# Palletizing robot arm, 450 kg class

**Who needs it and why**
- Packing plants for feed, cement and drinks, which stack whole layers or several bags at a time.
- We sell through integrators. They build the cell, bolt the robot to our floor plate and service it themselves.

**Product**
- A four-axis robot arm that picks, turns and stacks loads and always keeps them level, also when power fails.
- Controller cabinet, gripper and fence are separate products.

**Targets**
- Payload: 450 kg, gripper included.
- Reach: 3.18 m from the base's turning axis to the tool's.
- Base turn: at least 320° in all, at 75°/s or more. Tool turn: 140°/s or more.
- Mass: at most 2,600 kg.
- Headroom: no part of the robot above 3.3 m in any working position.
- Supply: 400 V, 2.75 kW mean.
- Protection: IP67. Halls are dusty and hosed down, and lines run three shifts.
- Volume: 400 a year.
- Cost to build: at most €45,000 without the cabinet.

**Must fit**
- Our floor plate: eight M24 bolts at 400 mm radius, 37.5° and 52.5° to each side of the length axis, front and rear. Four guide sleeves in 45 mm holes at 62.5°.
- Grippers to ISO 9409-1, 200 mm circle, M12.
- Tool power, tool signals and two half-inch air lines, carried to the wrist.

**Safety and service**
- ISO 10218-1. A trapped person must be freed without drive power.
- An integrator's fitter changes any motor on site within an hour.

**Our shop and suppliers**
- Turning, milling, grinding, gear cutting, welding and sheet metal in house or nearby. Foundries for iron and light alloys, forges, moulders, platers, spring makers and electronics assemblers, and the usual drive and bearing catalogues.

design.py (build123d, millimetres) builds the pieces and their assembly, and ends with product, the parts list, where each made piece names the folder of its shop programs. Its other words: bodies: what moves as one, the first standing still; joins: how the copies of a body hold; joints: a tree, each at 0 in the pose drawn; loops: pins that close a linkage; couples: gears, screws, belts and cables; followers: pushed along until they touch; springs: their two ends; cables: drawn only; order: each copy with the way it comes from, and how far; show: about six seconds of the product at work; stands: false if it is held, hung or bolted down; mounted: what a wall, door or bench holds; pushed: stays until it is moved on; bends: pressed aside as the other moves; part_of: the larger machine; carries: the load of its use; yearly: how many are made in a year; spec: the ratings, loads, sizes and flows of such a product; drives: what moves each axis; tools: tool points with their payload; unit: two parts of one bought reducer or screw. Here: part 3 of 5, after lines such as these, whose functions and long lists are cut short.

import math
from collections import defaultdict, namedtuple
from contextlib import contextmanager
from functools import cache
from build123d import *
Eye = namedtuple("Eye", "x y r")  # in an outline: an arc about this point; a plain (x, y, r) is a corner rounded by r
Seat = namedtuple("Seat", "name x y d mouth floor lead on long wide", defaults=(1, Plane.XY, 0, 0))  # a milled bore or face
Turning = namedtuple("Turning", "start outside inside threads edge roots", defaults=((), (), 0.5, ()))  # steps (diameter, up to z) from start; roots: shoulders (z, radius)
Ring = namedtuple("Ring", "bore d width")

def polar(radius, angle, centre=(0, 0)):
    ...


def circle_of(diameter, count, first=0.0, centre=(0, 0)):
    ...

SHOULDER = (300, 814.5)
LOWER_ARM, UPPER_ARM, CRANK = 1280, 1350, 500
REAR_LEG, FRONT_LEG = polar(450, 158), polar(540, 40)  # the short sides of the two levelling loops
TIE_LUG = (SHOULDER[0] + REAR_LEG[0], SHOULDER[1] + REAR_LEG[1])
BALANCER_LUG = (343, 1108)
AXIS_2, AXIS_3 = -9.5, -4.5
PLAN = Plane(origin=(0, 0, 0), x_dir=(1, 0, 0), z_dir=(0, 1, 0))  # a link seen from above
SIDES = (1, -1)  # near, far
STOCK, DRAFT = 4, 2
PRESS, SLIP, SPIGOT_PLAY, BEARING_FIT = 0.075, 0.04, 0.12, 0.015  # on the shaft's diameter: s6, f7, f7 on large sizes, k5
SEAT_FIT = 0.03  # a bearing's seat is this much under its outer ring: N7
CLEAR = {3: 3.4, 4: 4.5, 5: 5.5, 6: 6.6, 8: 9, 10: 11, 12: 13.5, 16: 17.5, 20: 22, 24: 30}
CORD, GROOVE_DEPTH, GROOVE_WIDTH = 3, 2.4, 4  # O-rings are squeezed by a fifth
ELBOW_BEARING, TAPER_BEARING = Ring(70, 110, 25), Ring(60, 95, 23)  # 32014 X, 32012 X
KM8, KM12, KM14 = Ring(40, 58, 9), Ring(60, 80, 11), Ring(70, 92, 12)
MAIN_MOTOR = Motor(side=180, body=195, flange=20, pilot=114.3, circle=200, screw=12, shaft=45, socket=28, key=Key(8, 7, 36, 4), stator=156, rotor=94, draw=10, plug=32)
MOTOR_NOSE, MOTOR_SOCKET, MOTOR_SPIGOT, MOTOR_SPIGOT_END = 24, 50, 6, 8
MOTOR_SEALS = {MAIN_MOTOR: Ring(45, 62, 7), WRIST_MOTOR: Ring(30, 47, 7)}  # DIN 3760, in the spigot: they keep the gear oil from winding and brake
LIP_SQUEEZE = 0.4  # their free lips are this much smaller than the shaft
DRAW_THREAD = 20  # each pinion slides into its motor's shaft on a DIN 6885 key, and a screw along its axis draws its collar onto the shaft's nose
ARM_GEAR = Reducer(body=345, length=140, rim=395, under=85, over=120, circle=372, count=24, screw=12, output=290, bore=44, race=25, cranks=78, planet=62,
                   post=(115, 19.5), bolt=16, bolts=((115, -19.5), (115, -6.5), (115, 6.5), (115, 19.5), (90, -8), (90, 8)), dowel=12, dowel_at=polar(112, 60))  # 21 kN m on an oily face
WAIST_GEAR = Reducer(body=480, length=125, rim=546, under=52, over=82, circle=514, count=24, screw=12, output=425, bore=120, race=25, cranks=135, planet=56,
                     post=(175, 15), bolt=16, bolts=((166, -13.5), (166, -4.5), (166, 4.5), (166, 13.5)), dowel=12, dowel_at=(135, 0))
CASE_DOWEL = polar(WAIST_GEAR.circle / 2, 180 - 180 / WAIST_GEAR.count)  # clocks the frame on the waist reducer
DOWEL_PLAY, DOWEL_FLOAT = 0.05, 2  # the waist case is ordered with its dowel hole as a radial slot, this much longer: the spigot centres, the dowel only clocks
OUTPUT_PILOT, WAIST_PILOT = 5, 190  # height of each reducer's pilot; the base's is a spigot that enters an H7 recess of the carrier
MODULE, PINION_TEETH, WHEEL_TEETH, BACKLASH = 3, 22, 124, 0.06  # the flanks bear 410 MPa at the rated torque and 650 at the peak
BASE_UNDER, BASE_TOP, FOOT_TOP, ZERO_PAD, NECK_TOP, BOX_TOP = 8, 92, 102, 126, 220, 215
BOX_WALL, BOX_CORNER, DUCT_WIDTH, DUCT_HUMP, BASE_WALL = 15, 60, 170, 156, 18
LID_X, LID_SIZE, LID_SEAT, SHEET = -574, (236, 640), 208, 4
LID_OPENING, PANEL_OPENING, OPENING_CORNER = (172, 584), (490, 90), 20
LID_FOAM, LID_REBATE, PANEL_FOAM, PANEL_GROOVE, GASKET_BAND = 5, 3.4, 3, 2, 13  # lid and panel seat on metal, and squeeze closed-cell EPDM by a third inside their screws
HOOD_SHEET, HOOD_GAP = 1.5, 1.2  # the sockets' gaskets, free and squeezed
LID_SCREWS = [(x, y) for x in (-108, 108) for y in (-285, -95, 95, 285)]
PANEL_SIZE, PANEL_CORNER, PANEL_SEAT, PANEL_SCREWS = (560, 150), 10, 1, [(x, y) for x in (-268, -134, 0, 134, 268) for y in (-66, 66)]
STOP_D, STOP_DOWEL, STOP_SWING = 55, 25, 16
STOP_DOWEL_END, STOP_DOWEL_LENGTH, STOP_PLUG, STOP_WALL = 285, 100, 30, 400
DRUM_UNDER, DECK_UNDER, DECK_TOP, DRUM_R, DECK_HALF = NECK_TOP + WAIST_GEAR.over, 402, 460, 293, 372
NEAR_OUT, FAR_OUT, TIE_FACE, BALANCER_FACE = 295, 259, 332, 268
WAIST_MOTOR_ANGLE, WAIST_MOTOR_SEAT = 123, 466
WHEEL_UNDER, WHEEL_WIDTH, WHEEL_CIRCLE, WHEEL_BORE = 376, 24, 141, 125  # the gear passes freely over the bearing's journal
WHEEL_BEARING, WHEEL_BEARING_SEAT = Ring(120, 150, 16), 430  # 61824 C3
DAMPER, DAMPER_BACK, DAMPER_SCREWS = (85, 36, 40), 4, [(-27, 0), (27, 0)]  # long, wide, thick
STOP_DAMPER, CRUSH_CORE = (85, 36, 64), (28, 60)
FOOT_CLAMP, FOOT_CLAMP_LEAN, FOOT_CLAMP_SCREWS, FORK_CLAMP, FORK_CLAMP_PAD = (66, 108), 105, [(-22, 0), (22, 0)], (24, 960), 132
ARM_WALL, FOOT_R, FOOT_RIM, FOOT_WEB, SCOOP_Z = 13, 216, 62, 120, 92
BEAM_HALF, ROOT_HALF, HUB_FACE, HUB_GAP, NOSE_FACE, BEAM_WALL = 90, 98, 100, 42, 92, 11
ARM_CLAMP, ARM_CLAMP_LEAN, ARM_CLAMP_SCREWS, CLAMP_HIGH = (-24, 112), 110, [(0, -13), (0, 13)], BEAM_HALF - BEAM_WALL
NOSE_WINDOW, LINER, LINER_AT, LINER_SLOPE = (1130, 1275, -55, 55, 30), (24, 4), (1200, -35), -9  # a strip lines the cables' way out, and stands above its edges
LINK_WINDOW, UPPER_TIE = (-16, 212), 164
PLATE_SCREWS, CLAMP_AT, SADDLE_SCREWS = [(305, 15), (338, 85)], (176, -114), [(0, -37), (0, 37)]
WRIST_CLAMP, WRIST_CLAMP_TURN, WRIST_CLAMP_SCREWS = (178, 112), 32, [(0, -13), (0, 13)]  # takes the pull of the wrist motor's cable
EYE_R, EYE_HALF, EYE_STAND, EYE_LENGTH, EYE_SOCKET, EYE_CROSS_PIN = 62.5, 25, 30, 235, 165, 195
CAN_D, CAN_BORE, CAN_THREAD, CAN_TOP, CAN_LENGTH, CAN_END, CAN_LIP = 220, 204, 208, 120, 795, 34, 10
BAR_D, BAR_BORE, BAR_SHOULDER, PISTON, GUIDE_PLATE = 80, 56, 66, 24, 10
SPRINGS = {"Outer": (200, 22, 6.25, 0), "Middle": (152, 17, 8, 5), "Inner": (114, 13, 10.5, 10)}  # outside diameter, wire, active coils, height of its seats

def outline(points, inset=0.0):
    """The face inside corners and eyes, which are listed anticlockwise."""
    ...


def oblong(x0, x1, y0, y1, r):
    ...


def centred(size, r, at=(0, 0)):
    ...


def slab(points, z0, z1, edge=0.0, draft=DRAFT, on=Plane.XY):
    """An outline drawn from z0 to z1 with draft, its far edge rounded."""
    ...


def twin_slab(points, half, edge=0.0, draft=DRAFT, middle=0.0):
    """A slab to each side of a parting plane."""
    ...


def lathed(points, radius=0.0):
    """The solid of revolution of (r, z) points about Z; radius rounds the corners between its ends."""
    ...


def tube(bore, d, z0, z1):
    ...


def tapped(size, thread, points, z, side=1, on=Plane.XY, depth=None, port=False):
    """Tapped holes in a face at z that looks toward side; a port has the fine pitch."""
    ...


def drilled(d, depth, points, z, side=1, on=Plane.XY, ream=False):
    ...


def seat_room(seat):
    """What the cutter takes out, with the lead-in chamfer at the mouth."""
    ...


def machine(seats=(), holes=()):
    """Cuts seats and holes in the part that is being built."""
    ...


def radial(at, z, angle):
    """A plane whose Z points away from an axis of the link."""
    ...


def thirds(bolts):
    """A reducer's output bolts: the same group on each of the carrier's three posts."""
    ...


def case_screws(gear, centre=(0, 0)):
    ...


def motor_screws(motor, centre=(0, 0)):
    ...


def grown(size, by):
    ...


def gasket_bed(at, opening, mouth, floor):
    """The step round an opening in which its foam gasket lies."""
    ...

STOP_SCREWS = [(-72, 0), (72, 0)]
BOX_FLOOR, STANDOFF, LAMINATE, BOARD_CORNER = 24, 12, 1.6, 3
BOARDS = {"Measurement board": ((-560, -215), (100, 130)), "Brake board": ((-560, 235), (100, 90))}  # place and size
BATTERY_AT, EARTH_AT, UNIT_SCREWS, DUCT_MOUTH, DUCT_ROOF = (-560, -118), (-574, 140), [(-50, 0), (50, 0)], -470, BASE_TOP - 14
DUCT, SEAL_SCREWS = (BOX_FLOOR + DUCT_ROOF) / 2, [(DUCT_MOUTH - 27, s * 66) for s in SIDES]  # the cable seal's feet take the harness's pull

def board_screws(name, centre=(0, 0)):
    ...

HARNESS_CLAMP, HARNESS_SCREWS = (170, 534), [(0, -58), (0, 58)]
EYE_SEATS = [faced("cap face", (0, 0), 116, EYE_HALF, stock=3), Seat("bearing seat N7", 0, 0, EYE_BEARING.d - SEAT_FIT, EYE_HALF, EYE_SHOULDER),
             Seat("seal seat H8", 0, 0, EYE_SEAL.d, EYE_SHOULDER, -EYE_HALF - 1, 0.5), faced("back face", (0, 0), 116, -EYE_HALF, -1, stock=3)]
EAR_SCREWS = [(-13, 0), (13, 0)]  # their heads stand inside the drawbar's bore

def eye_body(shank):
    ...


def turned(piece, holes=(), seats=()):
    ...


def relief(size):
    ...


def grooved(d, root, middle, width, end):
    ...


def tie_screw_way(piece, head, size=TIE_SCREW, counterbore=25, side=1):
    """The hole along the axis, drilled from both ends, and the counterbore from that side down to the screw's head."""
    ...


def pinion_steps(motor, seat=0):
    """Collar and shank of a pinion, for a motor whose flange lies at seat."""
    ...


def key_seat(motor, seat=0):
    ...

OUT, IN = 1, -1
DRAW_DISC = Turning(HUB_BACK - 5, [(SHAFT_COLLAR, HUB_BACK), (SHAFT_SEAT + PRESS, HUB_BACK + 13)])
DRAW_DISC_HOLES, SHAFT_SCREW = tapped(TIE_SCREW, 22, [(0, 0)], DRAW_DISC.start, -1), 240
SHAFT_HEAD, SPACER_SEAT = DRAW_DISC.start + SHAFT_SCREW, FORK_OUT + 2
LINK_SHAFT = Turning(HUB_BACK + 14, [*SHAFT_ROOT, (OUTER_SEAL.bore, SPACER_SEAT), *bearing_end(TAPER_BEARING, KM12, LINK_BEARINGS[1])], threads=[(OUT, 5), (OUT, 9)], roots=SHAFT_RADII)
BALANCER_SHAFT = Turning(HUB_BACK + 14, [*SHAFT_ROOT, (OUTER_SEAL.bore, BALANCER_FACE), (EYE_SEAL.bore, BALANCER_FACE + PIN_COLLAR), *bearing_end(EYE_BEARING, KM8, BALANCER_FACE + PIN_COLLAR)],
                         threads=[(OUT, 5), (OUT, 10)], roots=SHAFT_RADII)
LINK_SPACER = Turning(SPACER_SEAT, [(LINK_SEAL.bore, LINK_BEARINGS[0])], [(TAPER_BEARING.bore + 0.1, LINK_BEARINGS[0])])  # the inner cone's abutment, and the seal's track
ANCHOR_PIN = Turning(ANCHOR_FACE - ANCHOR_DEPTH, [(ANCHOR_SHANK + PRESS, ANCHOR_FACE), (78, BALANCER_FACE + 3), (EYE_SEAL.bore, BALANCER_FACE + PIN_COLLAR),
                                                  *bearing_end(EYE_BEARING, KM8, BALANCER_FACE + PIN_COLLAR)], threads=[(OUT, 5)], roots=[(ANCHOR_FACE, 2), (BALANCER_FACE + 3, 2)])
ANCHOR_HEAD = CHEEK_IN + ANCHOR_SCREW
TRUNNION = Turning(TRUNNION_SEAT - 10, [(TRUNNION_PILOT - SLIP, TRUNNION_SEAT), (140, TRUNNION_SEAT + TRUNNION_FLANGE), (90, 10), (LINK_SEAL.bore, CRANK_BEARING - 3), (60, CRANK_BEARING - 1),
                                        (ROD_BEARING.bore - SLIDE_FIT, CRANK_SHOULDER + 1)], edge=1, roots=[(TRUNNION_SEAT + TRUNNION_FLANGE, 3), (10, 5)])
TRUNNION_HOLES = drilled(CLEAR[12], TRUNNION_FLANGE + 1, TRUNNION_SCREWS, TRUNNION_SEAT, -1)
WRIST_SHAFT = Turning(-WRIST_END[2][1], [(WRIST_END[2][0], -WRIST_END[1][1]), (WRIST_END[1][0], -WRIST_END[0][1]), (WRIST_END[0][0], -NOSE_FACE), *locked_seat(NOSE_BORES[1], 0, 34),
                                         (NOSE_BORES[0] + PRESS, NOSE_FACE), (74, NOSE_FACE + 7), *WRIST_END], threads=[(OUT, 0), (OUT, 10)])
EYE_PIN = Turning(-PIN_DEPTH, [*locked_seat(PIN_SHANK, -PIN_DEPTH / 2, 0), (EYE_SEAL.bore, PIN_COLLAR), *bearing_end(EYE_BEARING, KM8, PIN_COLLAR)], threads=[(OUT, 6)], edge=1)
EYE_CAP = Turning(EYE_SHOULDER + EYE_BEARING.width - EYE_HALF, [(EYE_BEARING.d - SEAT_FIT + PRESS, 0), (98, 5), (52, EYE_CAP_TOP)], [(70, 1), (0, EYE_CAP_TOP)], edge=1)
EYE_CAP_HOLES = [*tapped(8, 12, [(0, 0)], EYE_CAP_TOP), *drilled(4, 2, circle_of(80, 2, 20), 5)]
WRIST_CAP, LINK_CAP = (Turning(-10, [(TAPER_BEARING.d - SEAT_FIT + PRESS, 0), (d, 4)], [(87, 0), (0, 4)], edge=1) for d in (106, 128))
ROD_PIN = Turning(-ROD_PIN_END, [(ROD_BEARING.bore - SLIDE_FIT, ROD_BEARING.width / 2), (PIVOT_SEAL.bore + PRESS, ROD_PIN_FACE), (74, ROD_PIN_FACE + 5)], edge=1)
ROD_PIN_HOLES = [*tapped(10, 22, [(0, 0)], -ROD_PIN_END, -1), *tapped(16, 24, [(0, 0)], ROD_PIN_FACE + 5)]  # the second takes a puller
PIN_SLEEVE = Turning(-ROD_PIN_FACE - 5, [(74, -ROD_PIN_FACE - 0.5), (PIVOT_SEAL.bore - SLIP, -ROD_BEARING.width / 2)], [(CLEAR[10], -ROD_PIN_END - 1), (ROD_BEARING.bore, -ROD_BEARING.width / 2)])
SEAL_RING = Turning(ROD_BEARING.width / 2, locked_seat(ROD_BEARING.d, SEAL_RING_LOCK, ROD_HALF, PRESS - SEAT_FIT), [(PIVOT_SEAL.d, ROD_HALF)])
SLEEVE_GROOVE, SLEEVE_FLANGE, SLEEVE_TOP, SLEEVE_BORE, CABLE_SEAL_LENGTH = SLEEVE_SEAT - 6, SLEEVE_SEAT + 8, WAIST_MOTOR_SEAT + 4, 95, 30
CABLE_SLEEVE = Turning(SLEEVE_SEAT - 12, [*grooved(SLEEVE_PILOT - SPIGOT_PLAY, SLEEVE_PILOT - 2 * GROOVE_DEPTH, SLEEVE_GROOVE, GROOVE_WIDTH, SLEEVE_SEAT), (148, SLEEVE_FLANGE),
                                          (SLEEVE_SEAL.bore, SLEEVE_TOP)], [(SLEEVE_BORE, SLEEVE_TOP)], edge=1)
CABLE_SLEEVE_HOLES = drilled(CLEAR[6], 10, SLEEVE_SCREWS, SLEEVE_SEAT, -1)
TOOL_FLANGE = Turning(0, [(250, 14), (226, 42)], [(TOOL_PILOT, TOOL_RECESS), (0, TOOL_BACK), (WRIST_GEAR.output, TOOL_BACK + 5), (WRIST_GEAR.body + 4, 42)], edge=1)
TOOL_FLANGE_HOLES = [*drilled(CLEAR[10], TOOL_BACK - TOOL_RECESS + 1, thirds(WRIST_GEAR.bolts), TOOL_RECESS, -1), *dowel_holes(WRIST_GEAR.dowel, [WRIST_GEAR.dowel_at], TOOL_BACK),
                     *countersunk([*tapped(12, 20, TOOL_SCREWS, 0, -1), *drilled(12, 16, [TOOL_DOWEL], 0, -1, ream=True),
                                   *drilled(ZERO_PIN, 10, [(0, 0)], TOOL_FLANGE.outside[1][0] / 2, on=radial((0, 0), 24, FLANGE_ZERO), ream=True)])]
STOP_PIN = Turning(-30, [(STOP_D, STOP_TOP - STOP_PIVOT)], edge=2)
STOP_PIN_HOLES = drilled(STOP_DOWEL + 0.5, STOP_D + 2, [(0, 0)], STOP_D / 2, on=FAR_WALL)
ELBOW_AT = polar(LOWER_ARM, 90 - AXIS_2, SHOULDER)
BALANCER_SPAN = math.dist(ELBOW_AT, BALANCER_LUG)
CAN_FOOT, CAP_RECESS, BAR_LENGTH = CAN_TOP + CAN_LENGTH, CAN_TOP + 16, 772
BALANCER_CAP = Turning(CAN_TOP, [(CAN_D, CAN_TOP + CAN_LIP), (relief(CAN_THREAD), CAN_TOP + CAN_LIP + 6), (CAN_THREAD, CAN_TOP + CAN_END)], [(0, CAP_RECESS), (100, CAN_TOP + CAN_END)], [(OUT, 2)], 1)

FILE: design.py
# Two M12 set screws in the cap push on the piston: they set the eyes to the pins' distance for hanging, and are then turned back flush. The grease goes in here too
JACK_HOLES, JACK_SCREW, BREATHER_AT = circle_of(150, 2, 45), 40, polar(75, 135)
BALANCER_CAP_HOLES = [*drilled(CLEAR[16], CAN_END + 1, EAR_SCREWS, CAN_TOP, -1), *tapped(12, CAN_END + 4, JACK_HOLES, CAN_TOP, -1),
                      *tapped(12, 14, [BREATHER_AT], CAN_TOP, -1, depth=CAN_END + 1, port=True)]
BALANCER_TUBE = Turning(CAN_TOP + CAN_LIP, [(CAN_D, CAN_FOOT - CAN_LIP)], [(CAN_THREAD, CAN_TOP + CAN_END + 2), (CAN_THREAD + 1, CAN_TOP + CAN_END + 8), (CAN_BORE, CAN_FOOT - CAN_END - 8),
                                                                          (CAN_THREAD + 1, CAN_FOOT - CAN_END - 2), (CAN_THREAD, CAN_FOOT - CAN_LIP)], [(IN, 0), (IN, 4)])
WIPER, WIPER_LIP = Ring(BAR_D, 88, 6), 3  # its groove lies between the bush and a lip of the end
BUSH_D, WIPER_SEAT, END_FACE = 92, CAN_FOOT - WIPER_LIP - WIPER.width, CAN_FOOT - CAN_END
# Piston, guide and end are stepped: each step centres one spring and seats the next.
SPIGOTS = [(d - 2 * wire - 2, seat + 5) for d, wire, _, seat in SPRINGS.values()]  # diameter, height
BALANCER_END = Turning(END_FACE - SPIGOTS[1][1], [(SPIGOTS[1][0], END_FACE - SPIGOTS[0][1]), (SPIGOTS[0][0], END_FACE), (CAN_THREAD, CAN_FOOT - CAN_LIP - 6), (relief(CAN_THREAD), CAN_FOOT - CAN_LIP),
                                                  (CAN_D, CAN_FOOT)], [(BUSH_D, WIPER_SEAT), (WIPER.d, WIPER_SEAT + WIPER.width), (BAR_D + 3, CAN_FOOT)], [(OUT, 2)], 1)
BALANCER_END_HOLES = drilled(12, 14, circle_of(170, 2), CAN_FOOT)  # for a pin spanner
GUIDE_BUSH = Turning(END_FACE - SPIGOTS[2][1], [(SPIGOTS[2][0], BALANCER_END.start + 0.2), (BUSH_D + PRESS, WIPER_SEAT)], [(BAR_D + 0.15, WIPER_SEAT)])  # the inner spring shuts it in
PISTON_SEAT, PISTON_BORE, GUIDE_RING = KM14.width + 7, 72, Ring(CAN_BORE - 3.3, CAN_BORE - 0.3, 15)
PISTON_FACE = PISTON_SEAT + PISTON

DRAWBAR = Turning(0, [(KM14.bore, PISTON_SEAT - 2), (relief(KM14.bore), PISTON_SEAT + 2), (PISTON_BORE - SLIP, PISTON_FACE + SPIGOTS[2][1]), (BAR_D, BAR_LENGTH)],
                  [(BAR_BORE, BAR_LENGTH - 48), (61, BAR_LENGTH - 44), (60, BAR_LENGTH)], [(OUT, 0), (IN, 2)])
# The air that the piston sweeps passes through these and the drawbar's bore to its other side, at 15 m/s; the breather in the cap keeps the can at the room's pressure
DRAWBAR_HOLES = [hole for angle in (0, 180) for z in (80, 120) for hole in drilled(16, 16, [(0, 0)], BAR_D / 2, on=radial((0, 0), z, angle))]
BALANCER_PISTON = Turning(PISTON_SEAT, [*grooved(CAN_BORE - 1.5, GUIDE_RING.bore, PISTON_SEAT + PISTON / 2, GUIDE_RING.width + 0.2, PISTON_FACE), *[(d, PISTON_FACE + high) for d, high in SPIGOTS]],
                          [(PISTON_BORE, PISTON_FACE + SPIGOTS[2][1])])
SLIDE_BUSH, GUIDE_HALF = Ring(BAR_D + 0.15, 85, 40), GUIDE_PLATE / 2 + SPIGOTS[1][1]  # the bush's ends centre the inner springs
SPRING_GUIDE = Turning(-GUIDE_HALF, [(SPIGOTS[1][0], -GUIDE_PLATE / 2 - SPIGOTS[0][1]), (SPIGOTS[0][0], -GUIDE_PLATE / 2), (CAN_BORE - 4, GUIDE_PLATE / 2),
                                     *[(d, GUIDE_PLATE / 2 + high) for d, high in SPIGOTS[:2]]], [(SLIDE_BUSH.d - SEAT_FIT, GUIDE_HALF)])
EYE_STUD = Turning(BAR_SHOULDER, [(relief(60), BAR_SHOULDER + 4), (60, BAR_SHOULDER + 42)], threads=[(OUT, 1)])
BAR_START = BALANCER_SPAN - BAR_SHOULDER - BAR_LENGTH
SPRING_START = BAR_START + PISTON_FACE
SPRING_FITTED = (END_FACE - SPRING_START - GUIDE_PLATE) / 2
PINION_FROM, PINION_TO = WHEEL_UNDER - 3 - WAIST_MOTOR_SEAT, WHEEL_UNDER + WHEEL_WIDTH + 3 - WAIST_MOTOR_SEAT
WAIST_PINION = Turning(PINION_FROM, [(MODULE * (PINION_TEETH + 2), PINION_TO), *pinion_steps(MAIN_MOTOR)], roots=[(PINION_TO, 3), (-MOTOR_NOSE, 1.5)])
PINION_HEAD = PINION_FROM + 15
PINION_WAY = tie_screw_way(WAIST_PINION, PINION_HEAD, MAIN_MOTOR.draw, 18, -1)
WHEEL_SCREWS, WHEEL_WINDOWS, WHEEL_WINDOW = circle_of(WHEEL_CIRCLE, 8), circle_of(256, 6, 30), 70
WHEEL_SEATS, WHEEL_HOLES = [Seat("bore H7", 0, 0, WHEEL_BORE, 0, WHEEL_WIDTH + 0.5, 0.5)], drilled(CLEAR[8], WHEEL_WIDTH + 1, WHEEL_SCREWS, WHEEL_WIDTH)


@cache
def make_link_shaft():
    return turned(LINK_SHAFT, *tie_screw_way(LINK_SHAFT, SHAFT_HEAD))


@cache
def make_balancer_shaft():
    return turned(BALANCER_SHAFT, *tie_screw_way(BALANCER_SHAFT, SHAFT_HEAD))


@cache
def make_draw_disc():
    return turned(DRAW_DISC, DRAW_DISC_HOLES)


@cache
def make_link_spacer():
    return turned(LINK_SPACER)


@cache
def make_balancer_pin():
    return turned(ANCHOR_PIN, *tie_screw_way(ANCHOR_PIN, ANCHOR_HEAD))


@cache
def make_trunnion():
    return turned(TRUNNION, TRUNNION_HOLES)


@cache
def make_wrist_shaft():
    return turned(WRIST_SHAFT)


@cache
def make_eye_pin():
    return turned(EYE_PIN)


@cache
def make_eye_cap():
    return turned(EYE_CAP, EYE_CAP_HOLES)


@cache
def make_wrist_cap():
    return turned(WRIST_CAP)


@cache
def make_link_cap():
    return turned(LINK_CAP)


@cache
def make_rod_pin():
    return turned(ROD_PIN, ROD_PIN_HOLES)


@cache
def make_pin_sleeve():
    return turned(PIN_SLEEVE)


@cache
def make_seal_ring():
    return turned(SEAL_RING)


@cache
def make_cable_sleeve():
    return turned(CABLE_SLEEVE, CABLE_SLEEVE_HOLES)


@cache
def make_tool_flange():
    return turned(TOOL_FLANGE, TOOL_FLANGE_HOLES)


@cache
def make_stop_pin():
    return turned(STOP_PIN, STOP_PIN_HOLES)


@cache
def make_crush_core():
    with BuildPart() as part:
        with BuildSketch():
            Circle(CRUSH_CORE[0] / 2)
        extrude(amount=CRUSH_CORE[1])
    return part.part


@cache
def make_balancer_cap():
    return turned(BALANCER_CAP, BALANCER_CAP_HOLES)


@cache
def make_balancer_tube():
    return turned(BALANCER_TUBE)


@cache
def make_balancer_end():
    return turned(BALANCER_END, BALANCER_END_HOLES)


@cache
def make_guide_bush():
    return turned(GUIDE_BUSH)


@cache
def make_drawbar():
    return turned(DRAWBAR, DRAWBAR_HOLES)


@cache
def make_balancer_piston():
    return turned(BALANCER_PISTON)


@cache
def make_spring_guide():
    return turned(SPRING_GUIDE)


@cache
def balancer_eye_body():
    with BuildPart() as part:
        add(eye_body([(BAR_SHOULDER - 2, -28, 12), (BAR_SHOULDER - 2, 28, 12)]))
        add(Plane.YZ.location * lathed([(0, 56), (21, 56), (BAR_D / 2, 62), (BAR_D / 2, BAR_SHOULDER), (0, BAR_SHOULDER)]))
    return part.part


@cache
def make_balancer_eye():
    with BuildPart() as part:
        add([balancer_eye_body(), Plane.YZ.location * turned(EYE_STUD)])
        machine(EYE_SEATS)
    return part.part


def spring(name):
    d, wire, _, seat = SPRINGS[name]
    return tube(d - 2 * wire, d, 0, SPRING_FITTED - 2 * seat)


@cache
def make_outer_spring():
    return spring("Outer")


@cache
def make_middle_spring():
    return spring("Middle")  # wound left-handed, so that its coils can't catch in the other two; drawn like them


@cache
def make_inner_spring():
    return spring("Inner")


def gear_face(teeth):
    """Involute teeth of 20 degrees, with a tooth on +X."""
    pitch = MODULE * teeth / 2
    base, root, tip = pitch * math.cos(math.radians(20)), pitch - 1.25 * MODULE, pitch + MODULE
    involute = lambda r: math.tan(math.acos(base / r)) - math.acos(base / r)
    half = lambda r: math.degrees((math.pi * MODULE / 2 - BACKLASH) / (2 * pitch) + involute(pitch) - involute(max(r, base)))
    radii = [max(root, base) + (tip - max(root, base)) * f for f in (0, 0.15, 0.4, 0.7, 1)]
    with BuildSketch() as sketch:
        with BuildLine():
            edges = []
            for way in SIDES:
                flank = [polar(r, way * half(r)) for r in radii]
                edges += [Edge.make_three_point_arc(*flank[:3]), Edge.make_three_point_arc(*flank[2:])]
                if root < base:
                    edges.append(Edge.make_line(polar(root, way * half(root)), flank[0]))
            edges += [Edge.make_line(polar(tip, -half(tip)), polar(tip, half(tip))), Edge.make_line(polar(root, half(root)), polar(root, 360 / teeth - half(root)))]
            add([edge.rotate(Axis.Z, 360 * k / teeth) for k in range(teeth) for edge in edges])
        make_face()
    return sketch.sketch


@cache
def make_key(key):
    with BuildPart() as part:
        with BuildSketch():
            SlotOverall(key.long, key.wide, rotation=90)
        extrude(amount=key.high)
    return part.part


@cache
def make_waist_pinion():
    with BuildPart() as part:
        add(turned(WAIST_PINION, *PINION_WAY))
        add(key_seat(MAIN_MOTOR) * make_key(MAIN_MOTOR.key), mode=Mode.SUBTRACT)
        extrude(gear_face(PINION_TEETH), -PINION_FROM, both=True, mode=Mode.INTERSECT)
    return part.part


@cache
def make_centre_gear():
    with BuildPart() as part:
        extrude(gear_face(WHEEL_TEETH), WHEEL_WIDTH, dir=(0, 0, 1))
        with Locations(*WHEEL_WINDOWS):
            Hole(WHEEL_WINDOW / 2)
        machine(WHEEL_SEATS, WHEEL_HOLES)
    return part.part


# ================================================================ sheet pieces and boards: outline, round holes (x, y, d), windows
Sheet = namedtuple("Sheet", "thickness rim holes windows", defaults=((),))
HOODS, HOOD_SCREWS = [(-70, 0), (76, 0)], [(x, y) for x in (-65, 65) for y in (-16, 16)]  # motor power; tool power and signals
SIGNAL_SOCKET, AIR_INLETS, KEY_SWITCH, BUTTONS = (220, 0), [(170, 22), (170, -14)], (-160, 0), [(x, y) for x in (-226, -192) for y in (17, -17)]
HOOD_FLANGE, HOOD_WINDOW, PANEL_EARTH = (140, 44), (113, 36), (-160, 33)  # cut-outs for housings of size 24 B, EN 175301-801
SPARE_PORT = (441, 15)
TOOL_PLUG, TOOL_PLUG_SCREWS, TOOL_FITTINGS = (508, 58), [(x, y) for x in (-16, 16) for y in (-35, 35)], [(503, -20), (503, -60)]
BULKHEAD = 20


def sized(points, d):
    return [(x, y, d) for x, y in points]


def foam_gasket(opening, thickness):
    return Sheet(thickness, centred(grown(opening, GASKET_BAND), OPENING_CORNER + GASKET_BAND), [], [centred(opening, OPENING_CORNER)])


LID = Sheet(SHEET, centred(LID_SIZE, 20), sized(LID_SCREWS, CLEAR[6]))
LID_GASKET, PANEL_GASKET = foam_gasket(LID_OPENING, LID_FOAM), foam_gasket(PANEL_OPENING, PANEL_FOAM)
PANEL_BED, PANEL_FIELD = gasket_bed((0, 0), PANEL_OPENING, 0, PANEL_GROOVE), grown(PANEL_OPENING, -1)
CONNECTOR_PANEL = Sheet(SHEET, centred(PANEL_SIZE, PANEL_CORNER), [*sized(PANEL_SCREWS, CLEAR[6]), *sized([SIGNAL_SOCKET, KEY_SWITCH, *AIR_INLETS], BULKHEAD + 0.4), *sized(BUTTONS, 12.3)],
                        [centred(HOOD_WINDOW, 3, at) for at in HOODS])
PANEL_HOLES = [*tapped(4, SHEET + 2, [(x + u, y + v) for x, y in HOODS for u, v in HOOD_SCREWS], SHEET), *tapped(6, SHEET + 2, [PANEL_EARTH], SHEET)]
SOCKET_GASKET = Sheet(HOOD_SHEET, centred(HOOD_FLANGE, 4), sized(HOOD_SCREWS, CLEAR[4]), [centred(HOOD_WINDOW, 3)])
WRIST_PLATE = Sheet(SHEET, [(420, -82, 6), (545, -82, 4), (545, 114, 4), (332, 114, 10), (278, -2, 10), (380, -10, 20)],
                    [*sized(PLATE_SCREWS, CLEAR[8]), *sized([*TOOL_FITTINGS, SPARE_PORT], BULKHEAD + 0.4)], [centred((35, 52), 3, TOOL_PLUG)])
WRIST_PLATE_HOLES = tapped(4, SHEET + 2, [(TOOL_PLUG[0] + x, TOOL_PLUG[1] + y) for x, y in TOOL_PLUG_SCREWS], SHEET)
STOP_COLLAR = Sheet(6, centred((176, 84), 12), [*sized(STOP_SCREWS, CLEAR[6]), (0, 0, STOP_D - 0.5)])


def flat(sheet, holes=()):
    with BuildPart() as part:
        with BuildSketch():
            add(outline(sheet.rim))
            for x, y, d in sheet.holes:
                with Locations((x, y)):
                    Circle(d / 2, mode=Mode.SUBTRACT)
            for window in sheet.windows:
                add(outline(window), mode=Mode.SUBTRACT)
        extrude(amount=sheet.thickness)
        machine(holes=holes)
    return part.part


def board(name):
    return flat(Sheet(LAMINATE, centred(BOARDS[name][1], BOARD_CORNER), sized(board_screws(name), 4.3)))


@cache
def make_lid():
    return flat(LID)


@cache
def make_lid_gasket():
    return flat(LID_GASKET)


@cache
def make_connector_panel():
    with BuildPart() as part:
        add(flat(CONNECTOR_PANEL, PANEL_HOLES))
        add(seat_room(PANEL_BED) - slab(centred(PANEL_FIELD, OPENING_CORNER - 1), 0, PANEL_GROOVE, draft=0), mode=Mode.SUBTRACT)
    return part.part


@cache
def make_panel_gasket():
    return flat(PANEL_GASKET)


@cache
def make_socket_gasket():
    return flat(SOCKET_GASKET)


@cache
def make_wrist_plate():
    return flat(WRIST_PLATE, WRIST_PLATE_HOLES)


@cache
def make_stop_collar():
    return flat(STOP_COLLAR)


@cache
def make_measurement_board():
    return board("Measurement board")


@cache
def make_brake_board():
    return board("Brake board")


# ================================================================ bought: fasteners, bearings and seals
UP = (Align.CENTER, Align.CENTER, Align.MIN)
CAP_HEADS = {4: (7, 3), 5: (8.5, 4), 6: (10, 5), 8: (13, 6), 10: (16, 8), 12: (18, 10), 16: (24, 14), 20: (30, 17), 24: (36, 19)}  # head, key


def with_socket(body, key, top, depth):
    with BuildPart() as part:
        add(body)
        with BuildSketch(Plane.XY.offset(top)):
            RegularPolygon(key / 2, 6, major_radius=False)
        extrude(amount=-depth, mode=Mode.SUBTRACT)
    return part.part


def shank(size, length):
    return [(0, -length), (size / 2 - 0.5, -length), (size / 2, 0.5 - length), (size / 2, 0)]


@cache
def make_cap_screw(size, length):
    head, key = CAP_HEADS[size]
    return with_socket(lathed([*shank(size, length), (head / 2, 0), (head / 2, 0.9 * size), (head / 2 - 0.1 * size, size), (0, size)]), key, size, 0.55 * size)


@cache
def make_button_screw(size, length):
    r, high = 0.875 * size, 0.55 * size
    return with_socket(lathed([*shank(size, length), (r, 0), (r, 0.15 * high), (0.9 * r, 0.4 * high), (0.45 * r, high), (0, high)]), 0.6 * size, high, 0.6 * high)


@cache
def make_set_screw(size, length):
    return with_socket(lathed([*shank(size, length), (0, 0)]), size / 2, 0, 0.4 * length)


@cache
def make_oil_plug():
    return with_socket(lathed([*shank(20, 12), (13, 0), (13, 4), (12, 5), (0, 5)]), 10, 5, 7)


@cache
def make_headless_plug(size, length, key):
    return with_socket(lathed([*shank(size, length), (0, 0)]), key, 0, length / 2)


@cache
def make_breather():
    with BuildPart() as part:
        add([lathed([*shank(12, 10), (8, 0), (8, 6), (7, 7), (0, 7)]), hexagon(17, 0, 4)])
        add([tube(0, 6, -10, 5.5), Pos(0, 0, 5) * Plane.YZ.location * tube(0, 1.6, -9, 9)], mode=Mode.SUBTRACT)
    return part.part


@cache
def make_dowel(d, length):
    return turned(Turning(0, [(d, length)], edge=1))


@cache
def make_floor_washer():
    return tube(25, 44, 0, 4)


def hexagon(across, z0, z1, bore=0):
    with BuildPart() as part:
        with BuildSketch(Plane.XY.offset(z0)):
            RegularPolygon(across / 2, 6, major_radius=False)
            if bore:
                Circle(bore / 2, mode=Mode.SUBTRACT)
        extrude(amount=z1 - z0)
    return part.part


@cache
def make_bulkhead_nut():
    return hexagon(27, 0, 5, BULKHEAD)


@cache
def make_button_nut():
    return hexagon(14, 0, 3, 12)


@cache
def make_standoff():
    with BuildPart() as part:
        add([hexagon(7, 0, STANDOFF), tube(0, 4, -7, 0)])
        add(tube(0, 4, STANDOFF - 9, STANDOFF), mode=Mode.SUBTRACT)
    return part.part


@cache
def make_lock_nut(nut):
    with BuildPart() as part:
        add(lathed([(nut.bore / 2, 0), (nut.d / 2 - 4, 0), (nut.d / 2, 2.5), (nut.d / 2, nut.width), (nut.bore / 2, nut.width)]))
        with PolarLocations(nut.d / 2, 4):
            Box(6, 7, nut.width, align=UP, mode=Mode.SUBTRACT)
    return part.part


def raceway(bearing):
    """Where the rollers meet the outer ring: a cone in a taper roller bearing, else a barrel."""
    r, depth, wide = bearing.bore / 2, (bearing.d - bearing.bore) / 2, bearing.width
    if bearing in (ELBOW_BEARING, TAPER_BEARING):
        return [(r + 0.55 * depth, 0), (r + 0.85 * depth, wide)]
    return [(r + 0.6 * depth, 0), (r + 0.75 * depth, 0.3 * wide), (r + 0.75 * depth, 0.7 * wide), (r + 0.6 * depth, wide)]


@cache
def make_inner_ring(bearing):
    """With its rollers and cage."""
    r, rib = bearing.bore / 2, bearing.bore / 2 + 0.2 * (bearing.d - bearing.bore)
    with BuildPart() as part:
        add(lathed([(r, 0), *[(x - 0.04, z) for x, z in raceway(bearing)], (r, bearing.width)]))
        add([tube(2 * rib, bearing.d, z - 1.5, z + 1.5) for z in (0, bearing.width)], mode=Mode.SUBTRACT)
    return part.part


@cache
def make_outer_ring(bearing):
    return lathed([(bearing.d / 2, 0), (bearing.d / 2, bearing.width), *raceway(bearing)[::-1]])


@cache
def make_lip_seal(seal):
    r, rim, wide = seal.bore / 2, seal.d / 2, seal.width
    return lathed([(r, 0), (r + 2, 0), (r + 3, wide - 2.5), (rim - 2, wide - 2.5), (rim - 2, 0), (rim, 0), (rim, wide), (r + 1, wide), (r, wide / 2)])


@cache
def make_rod_wiper():
    """One lip keeps the grease in, the other wipes the dirt off."""
    r, rim, wide = WIPER.bore / 2, WIPER.d / 2, WIPER.width
    return lathed([(r, 0.5), (r + 2, 2), (r + 3, 0), (rim, 0), (rim, wide), (r + 1.4, wide), (r + 1, wide + WIPER_LIP + 1), (r, wide + WIPER_LIP + 1), (r, wide + 2), (r + 0.5, wide - 2), (r, 2)])


@cache
def make_o_ring(bore, cord):
    with BuildPart() as part:
        Torus((bore + cord) / 2, cord / 2)
    return part.part


@cache
def make_damper(size):
    """Polyurethane on a steel back."""
    with BuildPart() as part:
        add(slab(centred(size, 4), 0, size[2], 2, 0))
        with Locations(*[(*at, size[2]) for at in DAMPER_SCREWS]):
            CounterBoreHole(CLEAR[6] / 2, 5.5, size[2] - DAMPER_BACK)
        if size == STOP_DAMPER:
            add(tube(0, CRUSH_CORE[0] - PRESS, 0, CRUSH_CORE[1]), mode=Mode.SUBTRACT)  # grips the core until the lug shuts it in
    return part.part


@cache
def make_stop_dowel():
    return turned(Turning(0, [(STOP_DOWEL, STOP_DOWEL_LENGTH)], edge=1), tapped(16, 24, [(0, 0)], STOP_DOWEL_LENGTH))


@cache
def make_plain_ring(ring):
    return tube(ring.bore, ring.d, -ring.width / 2, ring.width / 2)


# ================================================================ bought: cycloidal reducers, z = 0 on the output face; teeth and lobes stand clear of their mates
RING_PINS, ECCENTRIC = 40, 1.2
FACE_RINGS = {WAIST_GEAR: 355, ARM_GEAR: 260}


def disc_span(gear):
    return 2 * gear.race, gear.length - 1.4 * gear.race


def main_bearing(gear):
    return Ring(gear.body - 3 * gear.race, gear.body - gear.race, 0.8 * gear.race)


def pin_ring(gear):
    """Radius of the ring of pins, and of one pin."""
    return gear.body / 2 - 0.8 * gear.race, 0.2 * gear.race


def case_groove(gear):
    """The middle of the O-ring groove, on the end of the case that enters its seat."""
    return gear.under - 10 if gear is ARM_GEAR else gear.over + 8


def crank_spots(gear):
    return circle_of(2 * gear.cranks, 3, 60)


def carrier_posts(gear, z0, z1, room=0.0):
    (r, spread), round_off = gear.post, 0.56 * gear.race + room
    post = slab([Eye(*polar(r * f, a), round_off) for f, a in ((0.72, 0), (1, -spread), (1, 0), (1, spread))], z0, z1, draft=0)
    return [Rot(0, 0, a) * post for a in (0, 120, 240)]


@cache
def make_reducer_case(gear):
    (low, high), (ring, pin), r = disc_span(gear), pin_ring(gear), (gear.body - SPIGOT_PLAY) / 2
    foot, seat = gear.race / 2, main_bearing(gear).d / 2
    with BuildPart() as part:
        add(lathed([(seat, foot), (r - 1, foot), (r, foot + 1), (r, gear.under), (gear.rim / 2, gear.under), (gear.rim / 2, gear.over), (r, gear.over), (r, gear.length - 1),
                    (r - 1, gear.length), (seat, gear.length), (seat, high + 1), (ring, high + 1), (ring, 1.8 * gear.race), (seat, 1.8 * gear.race)]))
        with Locations((0, 0, low)), PolarLocations(ring, RING_PINS):
            Cylinder(pin, high - low, align=UP)
        add(tube(gear.body - 2 * GROOVE_DEPTH, gear.rim, case_groove(gear) - GROOVE_WIDTH / 2, case_groove(gear) + GROOVE_WIDTH / 2), mode=Mode.SUBTRACT)
        with Locations(*case_screws(gear)):
            Hole(CLEAR[gear.screw] / 2)
        if gear is WAIST_GEAR:
            with BuildSketch(Plane((*CASE_DOWEL, gear.over), x_dir=(*CASE_DOWEL, 0), z_dir=(0, 0, 1))):
                SlotCenterToCenter(DOWEL_FLOAT, gear.dowel + DOWEL_PLAY)
            extrude(amount=-1.5 * gear.dowel, mode=Mode.SUBTRACT)
    return part.part


@cache
def make_reducer_carrier(gear, threads=()):
    """Output flange, three posts and hold flange; with tapped holes in its face, or else holes right through and an O-ring groove round them."""
    (low, high), r, seat = disc_span(gear), (gear.output - SPIGOT_PLAY) / 2, main_bearing(gear).bore / 2
    with BuildPart() as part:
        add(lathed([(gear.bore / 2, 0), (r - 1, 0), (r, 1), (r, gear.race), (seat, gear.race), (seat, low - 1), (gear.bore / 2, low - 1)]))
        add([*carrier_posts(gear, low - 1, high + 1), tube(gear.bore, 2 * seat, high + 1, gear.length)])
        add([Pos(at) * tube(0, 0.6 * gear.planet, gear.race, gear.length) for at in crank_spots(gear)], mode=Mode.SUBTRACT)
        if threads:
            add([Pos(at) * tube(0, gear.bolt, 0, 2 * gear.bolt) for at in thirds(threads)], mode=Mode.SUBTRACT)
        else:
            add([Pos(at) * tube(0, CLEAR[gear.bolt], 0, gear.length) for at in thirds(gear.bolts)], mode=Mode.SUBTRACT)
            add(tube(FACE_RINGS[gear] + CORD - GROOVE_WIDTH, FACE_RINGS[gear] + CORD + GROOVE_WIDTH, 0, GROOVE_DEPTH), mode=Mode.SUBTRACT)
        add(Pos(gear.dowel_at) * tube(0, gear.dowel + DOWEL_PLAY, 0, 1.5 * gear.dowel), mode=Mode.SUBTRACT)
        if gear is WAIST_GEAR:
            machine([Seat("pilot H7", 0, 0, WAIST_PILOT, 0, OUTPUT_PILOT + 1)])
        else:
            add(tube(0, gear.bore, 2, 8))  # oil cap
    return part.part


@cache
def make_reducer_crankshaft(gear):
    """With its two eccentrics and its planet gear."""
    (low, high), journal = disc_span(gear), 0.6 * gear.planet
    with BuildPart() as part:
        add([tube(0, journal, gear.race, gear.length + 2), tube(0, 2 * gear.planet, gear.length + 2, 1.1 * gear.length + 2)])
        add([Pos(way * ECCENTRIC, 0) * tube(0, journal + 8, z, z + (high - low) / 2) for way, z in zip(SIDES, (low, (low + high) / 2))])
    return part.part


@cache
def make_reducer_disc(gear):
    (low, high), (ring, pin), lobes = disc_span(gear), pin_ring(gear), RING_PINS - 1
    mean, thick = ring - pin - 2 * ECCENTRIC - 0.2, (high - low) / 2 - 1
    with BuildPart() as part:
        with BuildSketch():
            with BuildLine():
                add([Edge.make_three_point_arc(polar(mean, 180 * k / lobes), polar(mean + ECCENTRIC * (-1) ** k, 180 * (k + 0.5) / lobes), polar(mean, 180 * (k + 1) / lobes)) for k in range(2 * lobes)])
            make_face()
            Circle(gear.bore / 2 + 2 * ECCENTRIC, mode=Mode.SUBTRACT)
            with Locations(*crank_spots(gear)):
                Circle(0.3 * gear.planet + 4, mode=Mode.SUBTRACT)
        extrude(amount=thick)
        add(carrier_posts(gear, 0, thick, 2 * ECCENTRIC), mode=Mode.SUBTRACT)
    return part.part


@cache
def make_input_gear(gear, motor, seat):
    """Its shank is keyed and screwed into the shaft of a motor whose flange lies at seat."""
    with BuildPart() as part:
        add(turned(Turning(gear.length + 1, [(2 * (gear.cranks - gear.planet) - 1, seat - MOTOR_NOSE - 6), *pinion_steps(motor, seat)])))
        add([key_seat(motor, seat) * make_key(motor.key), tube(0, CLEAR[motor.draw], gear.length, seat + MOTOR_SOCKET)], mode=Mode.SUBTRACT)
    return part.part


@cache
def make_waist_input_gear():
    gear, top = WAIST_GEAR, WHEEL_BEARING_SEAT - NECK_TOP
    with BuildPart() as part:
        add(turned(Turning(gear.length - 30, [(gear.bore - 0.06, gear.length + 0.1), (2 * (gear.cranks - gear.planet) - 1, WHEEL_UNDER - NECK_TOP),
                                              (WHEEL_BORE - SLIP / 2, top - WHEEL_BEARING.width), (WHEEL_BEARING.bore + BEARING_FIT, top)], [(109, top)])))
        add([Pos(at) * tube(0, 8, WHEEL_UNDER - NECK_TOP - 20, WHEEL_UNDER - NECK_TOP) for at in WHEEL_SCREWS], mode=Mode.SUBTRACT)
    return part.part


# ================================================================ bought: servo motors, z = 0 on the flange's face, the shaft toward -Z
def motor_layout(motor):
    """Where the stator begins and ends, and where the rear bearing's wall lies"""
    return motor.flange + 14, motor.body - 68, motor.body - 56, motor.body - 40


def motor_bearing(motor):
    return Ring(motor.shaft, motor.shaft * 5 / 3, 14)


@cache
def make_motor_housing(motor):
    half, notch = motor.side / 2, motor.circle / math.sqrt(8) - motor.screw
    _, _, wall, behind = motor_layout(motor)
    with BuildPart() as part:
        with BuildSketch() as section:
            Rectangle(motor.side, motor.side)
            chamfer(section.vertices(), half - notch + 10)
        extrude(amount=motor.body)
        add([Rot(0, 0, a) * slab(oblong(notch, motor.side, notch, motor.side, motor.screw), 0, motor.body, draft=0) for a in range(0, 360, 90)], mode=Mode.SUBTRACT)
        add([slab(oblong(-half, half, -half, half, 1.5 * motor.screw), 0, motor.flange, draft=0), tube(0, motor.pilot - SLIP, -MOTOR_SPIGOT_END, 0)])
        add([tube(0, motor.stator, motor.flange, wall), tube(0, motor.stator, behind, motor.body), tube(0, motor_bearing(motor).d, 0, behind), tube(0, motor.shaft + 0.5, -MOTOR_NOSE, 0),
             tube(0, MOTOR_SEALS[motor].d, -MOTOR_SPIGOT_END, MOTOR_SEALS[motor].width - MOTOR_SPIGOT_END),
             tube(motor.pilot - 2 * GROOVE_DEPTH, motor.pilot, -MOTOR_SPIGOT, GROOVE_WIDTH - MOTOR_SPIGOT)], mode=Mode.SUBTRACT)
        with Locations(*motor_screws(motor)):
            Hole(CLEAR[motor.screw] / 2)
    return part.part


@cache
def make_motor_stator(motor):
    """Laminations, with the winding heads at both ends."""
    start, end, _, _ = motor_layout(motor)
    with BuildPart() as part:
        add([tube(motor.rotor + 2, motor.stator, start, end), tube(motor.rotor + 8, motor.stator - 14, start - 11, end + 10)])
    return part.part

@cache
def make_motor_rotor(motor):
    start, end, _, _ = motor_layout(motor)
    key, floor = motor.key, MOTOR_SOCKET - MOTOR_NOSE
    with BuildPart() as part:
        add(turned(Turning(-MOTOR_NOSE, [(motor.shaft - 0.06, start), (motor.rotor, end), (motor.shaft - 0.06, motor.body - 4), (16, motor.body + 22)],
                           [(motor.socket, floor), (motor.draw, floor + DRAW_THREAD), (0, motor.body + 22)], edge=1.5)))
        with Locations((motor.socket / 2, 0, -MOTOR_NOSE)):
            Box(2 * (key.high - key.sunk + 0.3), key.wide, MOTOR_SOCKET, align=UP, mode=Mode.SUBTRACT)
    return part.part


@cache
def make_motor_bearing(motor):
    bearing = motor_bearing(motor)
    return turned(Turning(0, [(bearing.d, bearing.width)], [(bearing.bore, bearing.width)]))


@cache
def make_motor_seal(motor):
    seal = MOTOR_SEALS[motor]
    return make_lip_seal(seal._replace(bore=seal.bore - LIP_SQUEEZE))


@cache
def make_motor_brake(motor):
    """Friction disc, armature and coil."""
    behind = motor_layout(motor)[3]
    return turned(Turning(behind, [(motor.stator - 20, behind + 5), (motor.stator - 40, behind + 10), (motor.stator - 20, motor.body)], [(motor.shaft + 0.4, motor.body)]))


@cache
def make_resolver():
    return turned(Turning(0, [(62, 4), (52, 22)], [(16.6, 22)]))


PLUG_AXIS, MOTOR_PLUG = 19, 26


@cache
def make_motor_cover(motor, high):
    """From z = 0 on the housing's end, with the plug's socket toward -Y."""
    half = motor.side / 2
    with BuildPart() as part:
        with BuildSketch() as section:
            Rectangle(motor.side, motor.side)
            chamfer(section.vertices(), motor.side - (motor.circle / 2 - motor.screw) * math.sqrt(2))
            fillet(section.vertices(), 20)
        extrude(amount=high)
        fillet(part.faces().sort_by(Axis.Z)[-1].edges(), 6)
        add([tube(0, motor.stator - 6, 0, high - 4), Plane.XZ.location * Pos(0, PLUG_AXIS) * tube(0, motor.plug, 0, half)], mode=Mode.SUBTRACT)
        spots = circle_of(motor.stator + 5, 4, 45)
        add([Pos(at) * tube(0, 10, high - 3, high) for at in spots], mode=Mode.SUBTRACT)
        add([Pos(*at, high - 3) * make_cap_screw(4, 8) for at in spots])
    return part.part


# ================================================================ bought: connectors and fittings, z = 0 on the face that they sit on
@cache
def make_motor_plug(motor):
    bore, r = motor.plug - 10, motor.plug / 2
    with BuildPart() as part:
        add([tube(bore, motor.plug, -9, 0), hexagon(motor.plug + 4, 0, 7, bore), lathed([(bore / 2, 7), (r + 1, 7), (r + 1, 20), (r - 2, MOTOR_PLUG), (bore / 2, MOTOR_PLUG)])])
    return part.part


@cache
def make_hood_socket():
    with BuildPart() as part:
        add([slab(centred(HOOD_FLANGE, 4), 0, 4, draft=0), slab(centred(grown(HOOD_WINDOW, 3.5), 4), 4, 28, draft=0), slab(centred(grown(HOOD_WINDOW, -1), 3), 0, -24, draft=0)])
        add(slab(centred(grown(HOOD_WINDOW, -1), 3), 14, 28, draft=0), mode=Mode.SUBTRACT)
        with Locations(*HOOD_SCREWS):
            Hole(CLEAR[4] / 2)
    return part.part


PANEL_RING, PANEL_CORD, KEY_SWITCH_DEPTH = 22, 1.5, 38


def sealed_fitting(*bodies):
    """With a groove for an O-ring under its shoulder."""
    with BuildPart() as part:
        add(bodies)
        add(tube(PANEL_RING - 0.4, PANEL_RING + 2 * PANEL_CORD + 0.6, 0, 0.8 * PANEL_CORD), mode=Mode.SUBTRACT)
    return part.part


@cache
def make_signal_socket():
    return sealed_fitting(lathed([*shank(BULKHEAD, 16), (16, 0), (16, 4), (12, 4), (12, 20), (9, 20), (9, 8), (0, 8)]))


@cache
def make_air_inlet():
    return sealed_fitting(tube(10, BULKHEAD, -16, 0), hexagon(30, 0, 18, 10))


@cache
def make_key_switch():
    with BuildPart() as part:
        add(sealed_fitting(lathed([*shank(BULKHEAD, 16), (15, 0), (15, 4), (11, 7), (0, 7)]), tube(0, 17, 5 - KEY_SWITCH_DEPTH, -16)))
        Box(2, 9, 7, align=UP, mode=Mode.SUBTRACT)
        with Locations((-2, 0, -KEY_SWITCH_DEPTH), (2, 0, -KEY_SWITCH_DEPTH)):
            Box(2.8, 0.8, 5, align=UP)
    return part.part


PLUG_HEIGHT, PLUG_REACH = 30, 38
GLANDS, GLAND_LENGTH = [Plane((-21.5, 14, z), z_dir=(-1, 0, 0)) for z in (30, 60)], 24


@cache
def make_tool_plug():
    """A panel housing under a hood, which the cables leave along -X."""
    with BuildPart() as part:
        add([slab(centred((43, 80), 4), 0, 4, draft=0), slab(centred((34, 51), 3), 0, -20, draft=0), slab(centred((47, 62), 4), 4, 14, draft=0),
             slab([(-30, 8, 2), (30, 8, 2), (30, 76, 5), (-6, 76, 5), (-30, 50, 5)], -21.5, 21.5, 1.5, 0, Plane.YZ)])
        lever = [(-8, 5, 3), (0, 13, 3), (-42, 44, 3), (-48, 36, 3)]  # locks the hood
        add([*[slab(lever, s * 21, s * 25, draft=0, on=Plane.YZ) for s in SIDES], Plane.YZ.location * Pos(-43, 39) * tube(0, 8, -25, 25)])
        add([gland.location * tube(0, BULKHEAD, -12, 0) for gland in GLANDS], mode=Mode.SUBTRACT)
        with Locations(*TOOL_PLUG_SCREWS):
            Hole(CLEAR[4] / 2)
    return part.part


@cache
def make_blanking_plug():
    with BuildPart() as part:
        add(lathed([*shank(BULKHEAD, 16), (13, 0), (13, 7), (11, 9), (0, 9)]))
        with Locations((0, 0, 9)):
            Box(2, 16, 4, mode=Mode.SUBTRACT)
    return part.part


@cache
def make_cable_gland():
    with BuildPart() as part:
        add([tube(15, BULKHEAD, -8, 0), hexagon(24, 0, 5, 15), tube(15, 20, 5, 9), hexagon(24, 9, 18, 15), lathed([(7.5, 18), (11.5, 18), (9, GLAND_LENGTH), (7.5, GLAND_LENGTH)])])
    return part.part


@cache
def make_cable_strap():
    """Round two cables and two hoses, which run along X."""
    with BuildPart() as part:
        with BuildSketch(Plane.YZ):
            RectangleRounded(39, 41, 10)
            RectangleRounded(35, 37, 8, mode=Mode.SUBTRACT)
        extrude(amount=10, both=True)
    return part.part


@cache
def make_hose_elbow():
    with BuildPart() as part:
        add([tube(0, BULKHEAD, -20, PLUG_HEIGHT + 11), hexagon(27, 0, 12), Plane.YZ.location * Pos(0, PLUG_HEIGHT) * tube(0, 18, -PLUG_REACH, 0)])
        add(Plane.YZ.location * Pos(0, PLUG_HEIGHT) * slab([Eye(0, 0, 11), Eye(11, 0, 4)], 1 - PLUG_REACH, 10 - PLUG_REACH, draft=0))  # hose clamp
        add([tube(0, 10, -20, PLUG_HEIGHT + 6), Plane.YZ.location * Pos(0, PLUG_HEIGHT) * tube(0, 9, -PLUG_REACH, 0)], mode=Mode.SUBTRACT)
    return part.part


@cache
def make_drain_coupling():
    """With its dust cap, which hangs on a strap."""
    with BuildPart() as part:
        with BuildSketch(Plane.XZ):
            with Locations((30, 27)):
                SlotOverall(60, 24)
                SlotOverall(56, 20, mode=Mode.SUBTRACT)
        extrude(amount=4, both=True)
        add(lathed([*shank(20, 12), (13, 0), (13, 8), (9, 10), (9, 22), (19, 26), (19, 48), (15, 50), (15, 68), (0, 68)]))
    return part.part


SADDLE_R, INSERT_HALF = 26, 17.5


@cache
def make_cable_saddle():
    """A strap with two feet, bowed toward +Z; the cables run along X."""
    with BuildPart() as part:
        with BuildSketch(Plane.YZ):
            SlotOverall(4 * SADDLE_R, 2 * SADDLE_R + 4, rotation=90)
            Rectangle(88, 4)
            SlotOverall(4 * SADDLE_R - 4, 2 * SADDLE_R, rotation=90, mode=Mode.SUBTRACT)
        extrude(amount=10, both=True)
        split(bisect_by=Plane.XY)
        with Locations(*SADDLE_SCREWS):
            Hole(CLEAR[6] / 2)
    return part.part


SADDLE_WAYS = {"tool power": (10, 8), "tool signals": (10, -8), "air": (-7, -9.5), "spare air": (-7, 9.5)}  # up and across from the saddle's middle


@cache
def make_saddle_insert():
    """The strap squeezes it round two cables and two hoses."""
    with BuildPart() as part:
        with BuildSketch(Plane.YZ):
            SlotOverall(4 * SADDLE_R - 4, 2 * SADDLE_R, rotation=90)
            for name, (up, across) in SADDLE_WAYS.items():
                with Locations((across, SADDLE_R - up)):
                    Circle(LANES[name].d / 2, mode=Mode.SUBTRACT)
        extrude(amount=INSERT_HALF, both=True)
        split(bisect_by=Plane.XY)
    return part.part


Lane = namedtuple("Lane", "up across d finish")  # a cable's place in the harness
LANES = {"waist": Lane(-10, -29, 18, "black rubber"), "shoulder": Lane(-10, -9, 18, "#ebebe8 rubber"), "flange": Lane(-10, 9, 14, "#6b6420 rubber"), "elbow": Lane(-10, 28, 18, "#ebebe8 rubber"),
         "tool power": Lane(10, -12, 15, "black rubber"), "tool signals": Lane(10, -29, 15, "black rubber"), "air": Lane(10, 8, 18, "#1746b8 plastic"), "spare air": Lane(10, 28, 18, "#1746b8 plastic")}


@cache
def make_harness_clamp():
    """The cables run along X; in every clamp they are squeezed, and drawn as fitted."""
    high = HARNESS_CLAMP[1] - DECK_TOP
    with BuildPart() as part:
        add([slab(centred((24, 92), 4), 0, high + 26, 2, 0), slab(centred((24, 136), 4), 0, 5, draft=0)])
        add([Plane.YZ.location * Pos(-lane.across, high + lane.up) * tube(0, lane.d, -13, 13) for name, lane in LANES.items() if name != "waist"], mode=Mode.SUBTRACT)
        with Locations(*HARNESS_SCREWS):
            Hole(CLEAR[6] / 2)
    return part.part


def clamp_block(high):
    """For the five lines that go on to the wrist; they run along X, this high above its foot."""
    with BuildPart() as part:
        add(slab(centred((24, 48), 4), 0, high + 44, 2, 0))
        add([Plane.YZ.location * Pos(lane.up, high + lane.across) * tube(0, lane.d, -13, 13) for name, lane in LANES.items() if name not in ("waist", "shoulder", "elbow")], mode=Mode.SUBTRACT)
    return part.part


@cache
def make_arm_clamp():
    """It stands on an arm's far wall."""
    with BuildPart() as part:
        add(clamp_block(CLAMP_HIGH))
        add([Pos(at) * tube(0, 6, 0, 15) for at in ARM_CLAMP_SCREWS], mode=Mode.SUBTRACT)
    return part.part


@cache
def make_foot_clamp():
    with BuildPart() as part:
        add([clamp_block(FOOT_WEB), slab(centred((62, 24), 4), 0, 5, draft=0)])
        with Locations(*FOOT_CLAMP_SCREWS):
            Hole(CLEAR[6] / 2)
    return part.part


WRIST_CLAMP_SIZE = (30, 42, 33)


@cache
def make_wrist_clamp():
    """The wrist motor's cable runs along X."""
    with BuildPart() as part:
        add(slab(centred(WRIST_CLAMP_SIZE, 4), 0, WRIST_CLAMP_SIZE[2], 1, 0))
        add(Plane.YZ.location * Pos(0, WRIST_CLAMP_SIZE[2] / 2) * tube(0, LANES["flange"].d, -16, 16), mode=Mode.SUBTRACT)
        with Locations(*WRIST_CLAMP_SCREWS):
            Hole(CLEAR[6] / 2)
    return part.part


@cache
def make_window_liner():
    high, thick = LINER
    with BuildPart() as part:
        with BuildSketch(PLAN):
            add(outline(oblong(*NOSE_WINDOW), 0.05))
            add(outline(oblong(*NOSE_WINDOW), thick), mode=Mode.SUBTRACT)
        extrude(amount=-100)
        add(Pos(LINER_AT) * Rot(0, 0, LINER_SLOPE) * twin_slab(centred((200, high), 1), BEAM_HALF, draft=0), mode=Mode.INTERSECT)
        fillet([edge for face in part.faces() for wire in face.inner_wires() for edge in wire.edges()], 3)
    return part.part


@cache
def make_cable_seal():
    """Squeezed into the duct's mouth, under the lid, it grips all cables and shuts the cable box. The cables run along Z."""
    sole, feet = BOX_FLOOR - DUCT, [(y, DUCT_MOUTH - x) for x, y in SEAL_SCREWS]
    low, high = DUCT_WIDTH / 2, DUCT_WIDTH / 2 + 2 * sole * math.tan(math.radians(DRAFT))
    with BuildPart() as part:
        add(slab([(-low, sole, 0.5), (low, sole, 0.5), (high, -sole, 10), (-high, -sole, 10)], 0, CABLE_SEAL_LENGTH, draft=0))  # free, it is 3 larger all round; drawn as fitted
        add([slab(oblong(x - 8, x + 8, -8, y + 8, 4), sole, sole + 3, draft=0, on=PLAN) for x, y in feet])
        machine(holes=drilled(CLEAR[4], 4, feet, sole + 3, on=PLAN))
        add([Pos(-lane.across, lane.up) * tube(0, lane.d, 0, CABLE_SEAL_LENGTH) for lane in LANES.values()], mode=Mode.SUBTRACT)
    return part.part


LUG_PALM, LUG_MOUTH, TOOTHED_WASHER = 1, (-22, 0, 3.5), 0.7


@cache
def make_earth_lug():
    with BuildPart() as part:
        add([slab([Eye(0, 0, 6), Eye(-18, 0, 3)], 0, LUG_PALM, draft=0), Pos(LUG_MOUTH) * Plane.YZ.location * tube(4, 6, 0, 10)])
        Hole(CLEAR[6] / 2)
    return part.part


@cache
def make_toothed_washer():
    with BuildPart() as part:
        with BuildSketch():
            Circle(5.5)
            Circle(3.2, mode=Mode.SUBTRACT)
            with PolarLocations(5.5, 12):
                Rectangle(2, 0.6, mode=Mode.SUBTRACT)
        extrude(amount=TOOTHED_WASHER)
    return part.part


@cache
def make_earth_nut():
    return hexagon(10, 0, 5.2, 6)


@cache
def make_push_button():
    """A collar stands above the plunger, so that only a fingertip works it."""
    with BuildPart() as part:
        add([lathed([*shank(12, 14), (11, 0), (11, 10), (9.5, 10), (9, 3), (4.5, 3), (4.5, 7), (0, 7)])])
        with Locations((-2, 0, -19), (2, 0, -19)):
            Box(2, 0.6, 5, align=UP)
    return part.part


BATTERY_SIZE = (80, 40, 38)


@cache
def make_battery():
    with BuildPart() as part:
        add([slab(centred(BATTERY_SIZE, 4), 0, BATTERY_SIZE[2], 2, 0), slab(centred((112, 16), 4), 0, 3, draft=0)])
        with Locations(*UNIT_SCREWS):
            Hole(CLEAR[4] / 2)
    return part.part


SIDE_VIEW = Rot(90, 0, 0)
WRIST_AT = polar(UPPER_ARM, -AXIS_3, ELBOW_AT)
BALANCER_SLANT = math.degrees(math.atan2(BALANCER_LUG[1] - ELBOW_AT[1], BALANCER_LUG[0] - ELBOW_AT[0]))
AT = {
    "base": Location(),
    "frame": SIDE_VIEW,
    "lower arm": SIDE_VIEW * Pos(SHOULDER) * Rot(0, 0, -AXIS_2),
    "crank": SIDE_VIEW * Pos(SHOULDER) * Rot(0, 0, -AXIS_3),
    "parallel rod": SIDE_VIEW * Pos(polar(-CRANK, -AXIS_3, SHOULDER)) * Rot(0, 0, -AXIS_2),
    "upper arm": SIDE_VIEW * Pos(ELBOW_AT) * Rot(0, 0, -AXIS_3),
    "link": SIDE_VIEW * Pos(ELBOW_AT),
    "wrist": SIDE_VIEW * Pos(WRIST_AT),
    "lower tie rod": SIDE_VIEW * Pos(*TIE_LUG, TIE_FACE + EYE_STAND) * Rot(0, 0, 90 - AXIS_2),
    "upper tie rod": SIDE_VIEW * Pos(ELBOW_AT) * Pos(*FRONT_LEG, UPPER_TIE) * Rot(0, 0, -AXIS_3),
    "balancer": SIDE_VIEW * Pos(*ELBOW_AT, -BALANCER_FACE - EYE_STAND) * Rot(0, 0, BALANCER_SLANT) * Rot(180, 0, 0),
}
OVER = Rot(0, 180, 0)  # turns a piece to face the other way
WHITE, BLACK, STEEL, ZINC, IVORY = "#ebebe8 paint", "blackened steel", "steel", "#9cc4c4 zinc steel", "#e2ddcc plastic"

# ================================================================ assembly: every copy's place, body, joins and step
PLACES, BODIES, PIECES, JOINS, ORDER = defaultdict(list), defaultdict(list), {}, [], []
BENCH = [ORDER]  # the list of steps that is being filled


def facing(body, at, z, side=1):
    """A place on a link whose own Z points out of that side."""
    return AT[body] * Pos(*at, side * z) * (Location() if side > 0 else OVER)


def along(place, way=(0, 0, 1)):
    return [round(v, 6) for v in (place * Pos(way)).position - place.position]
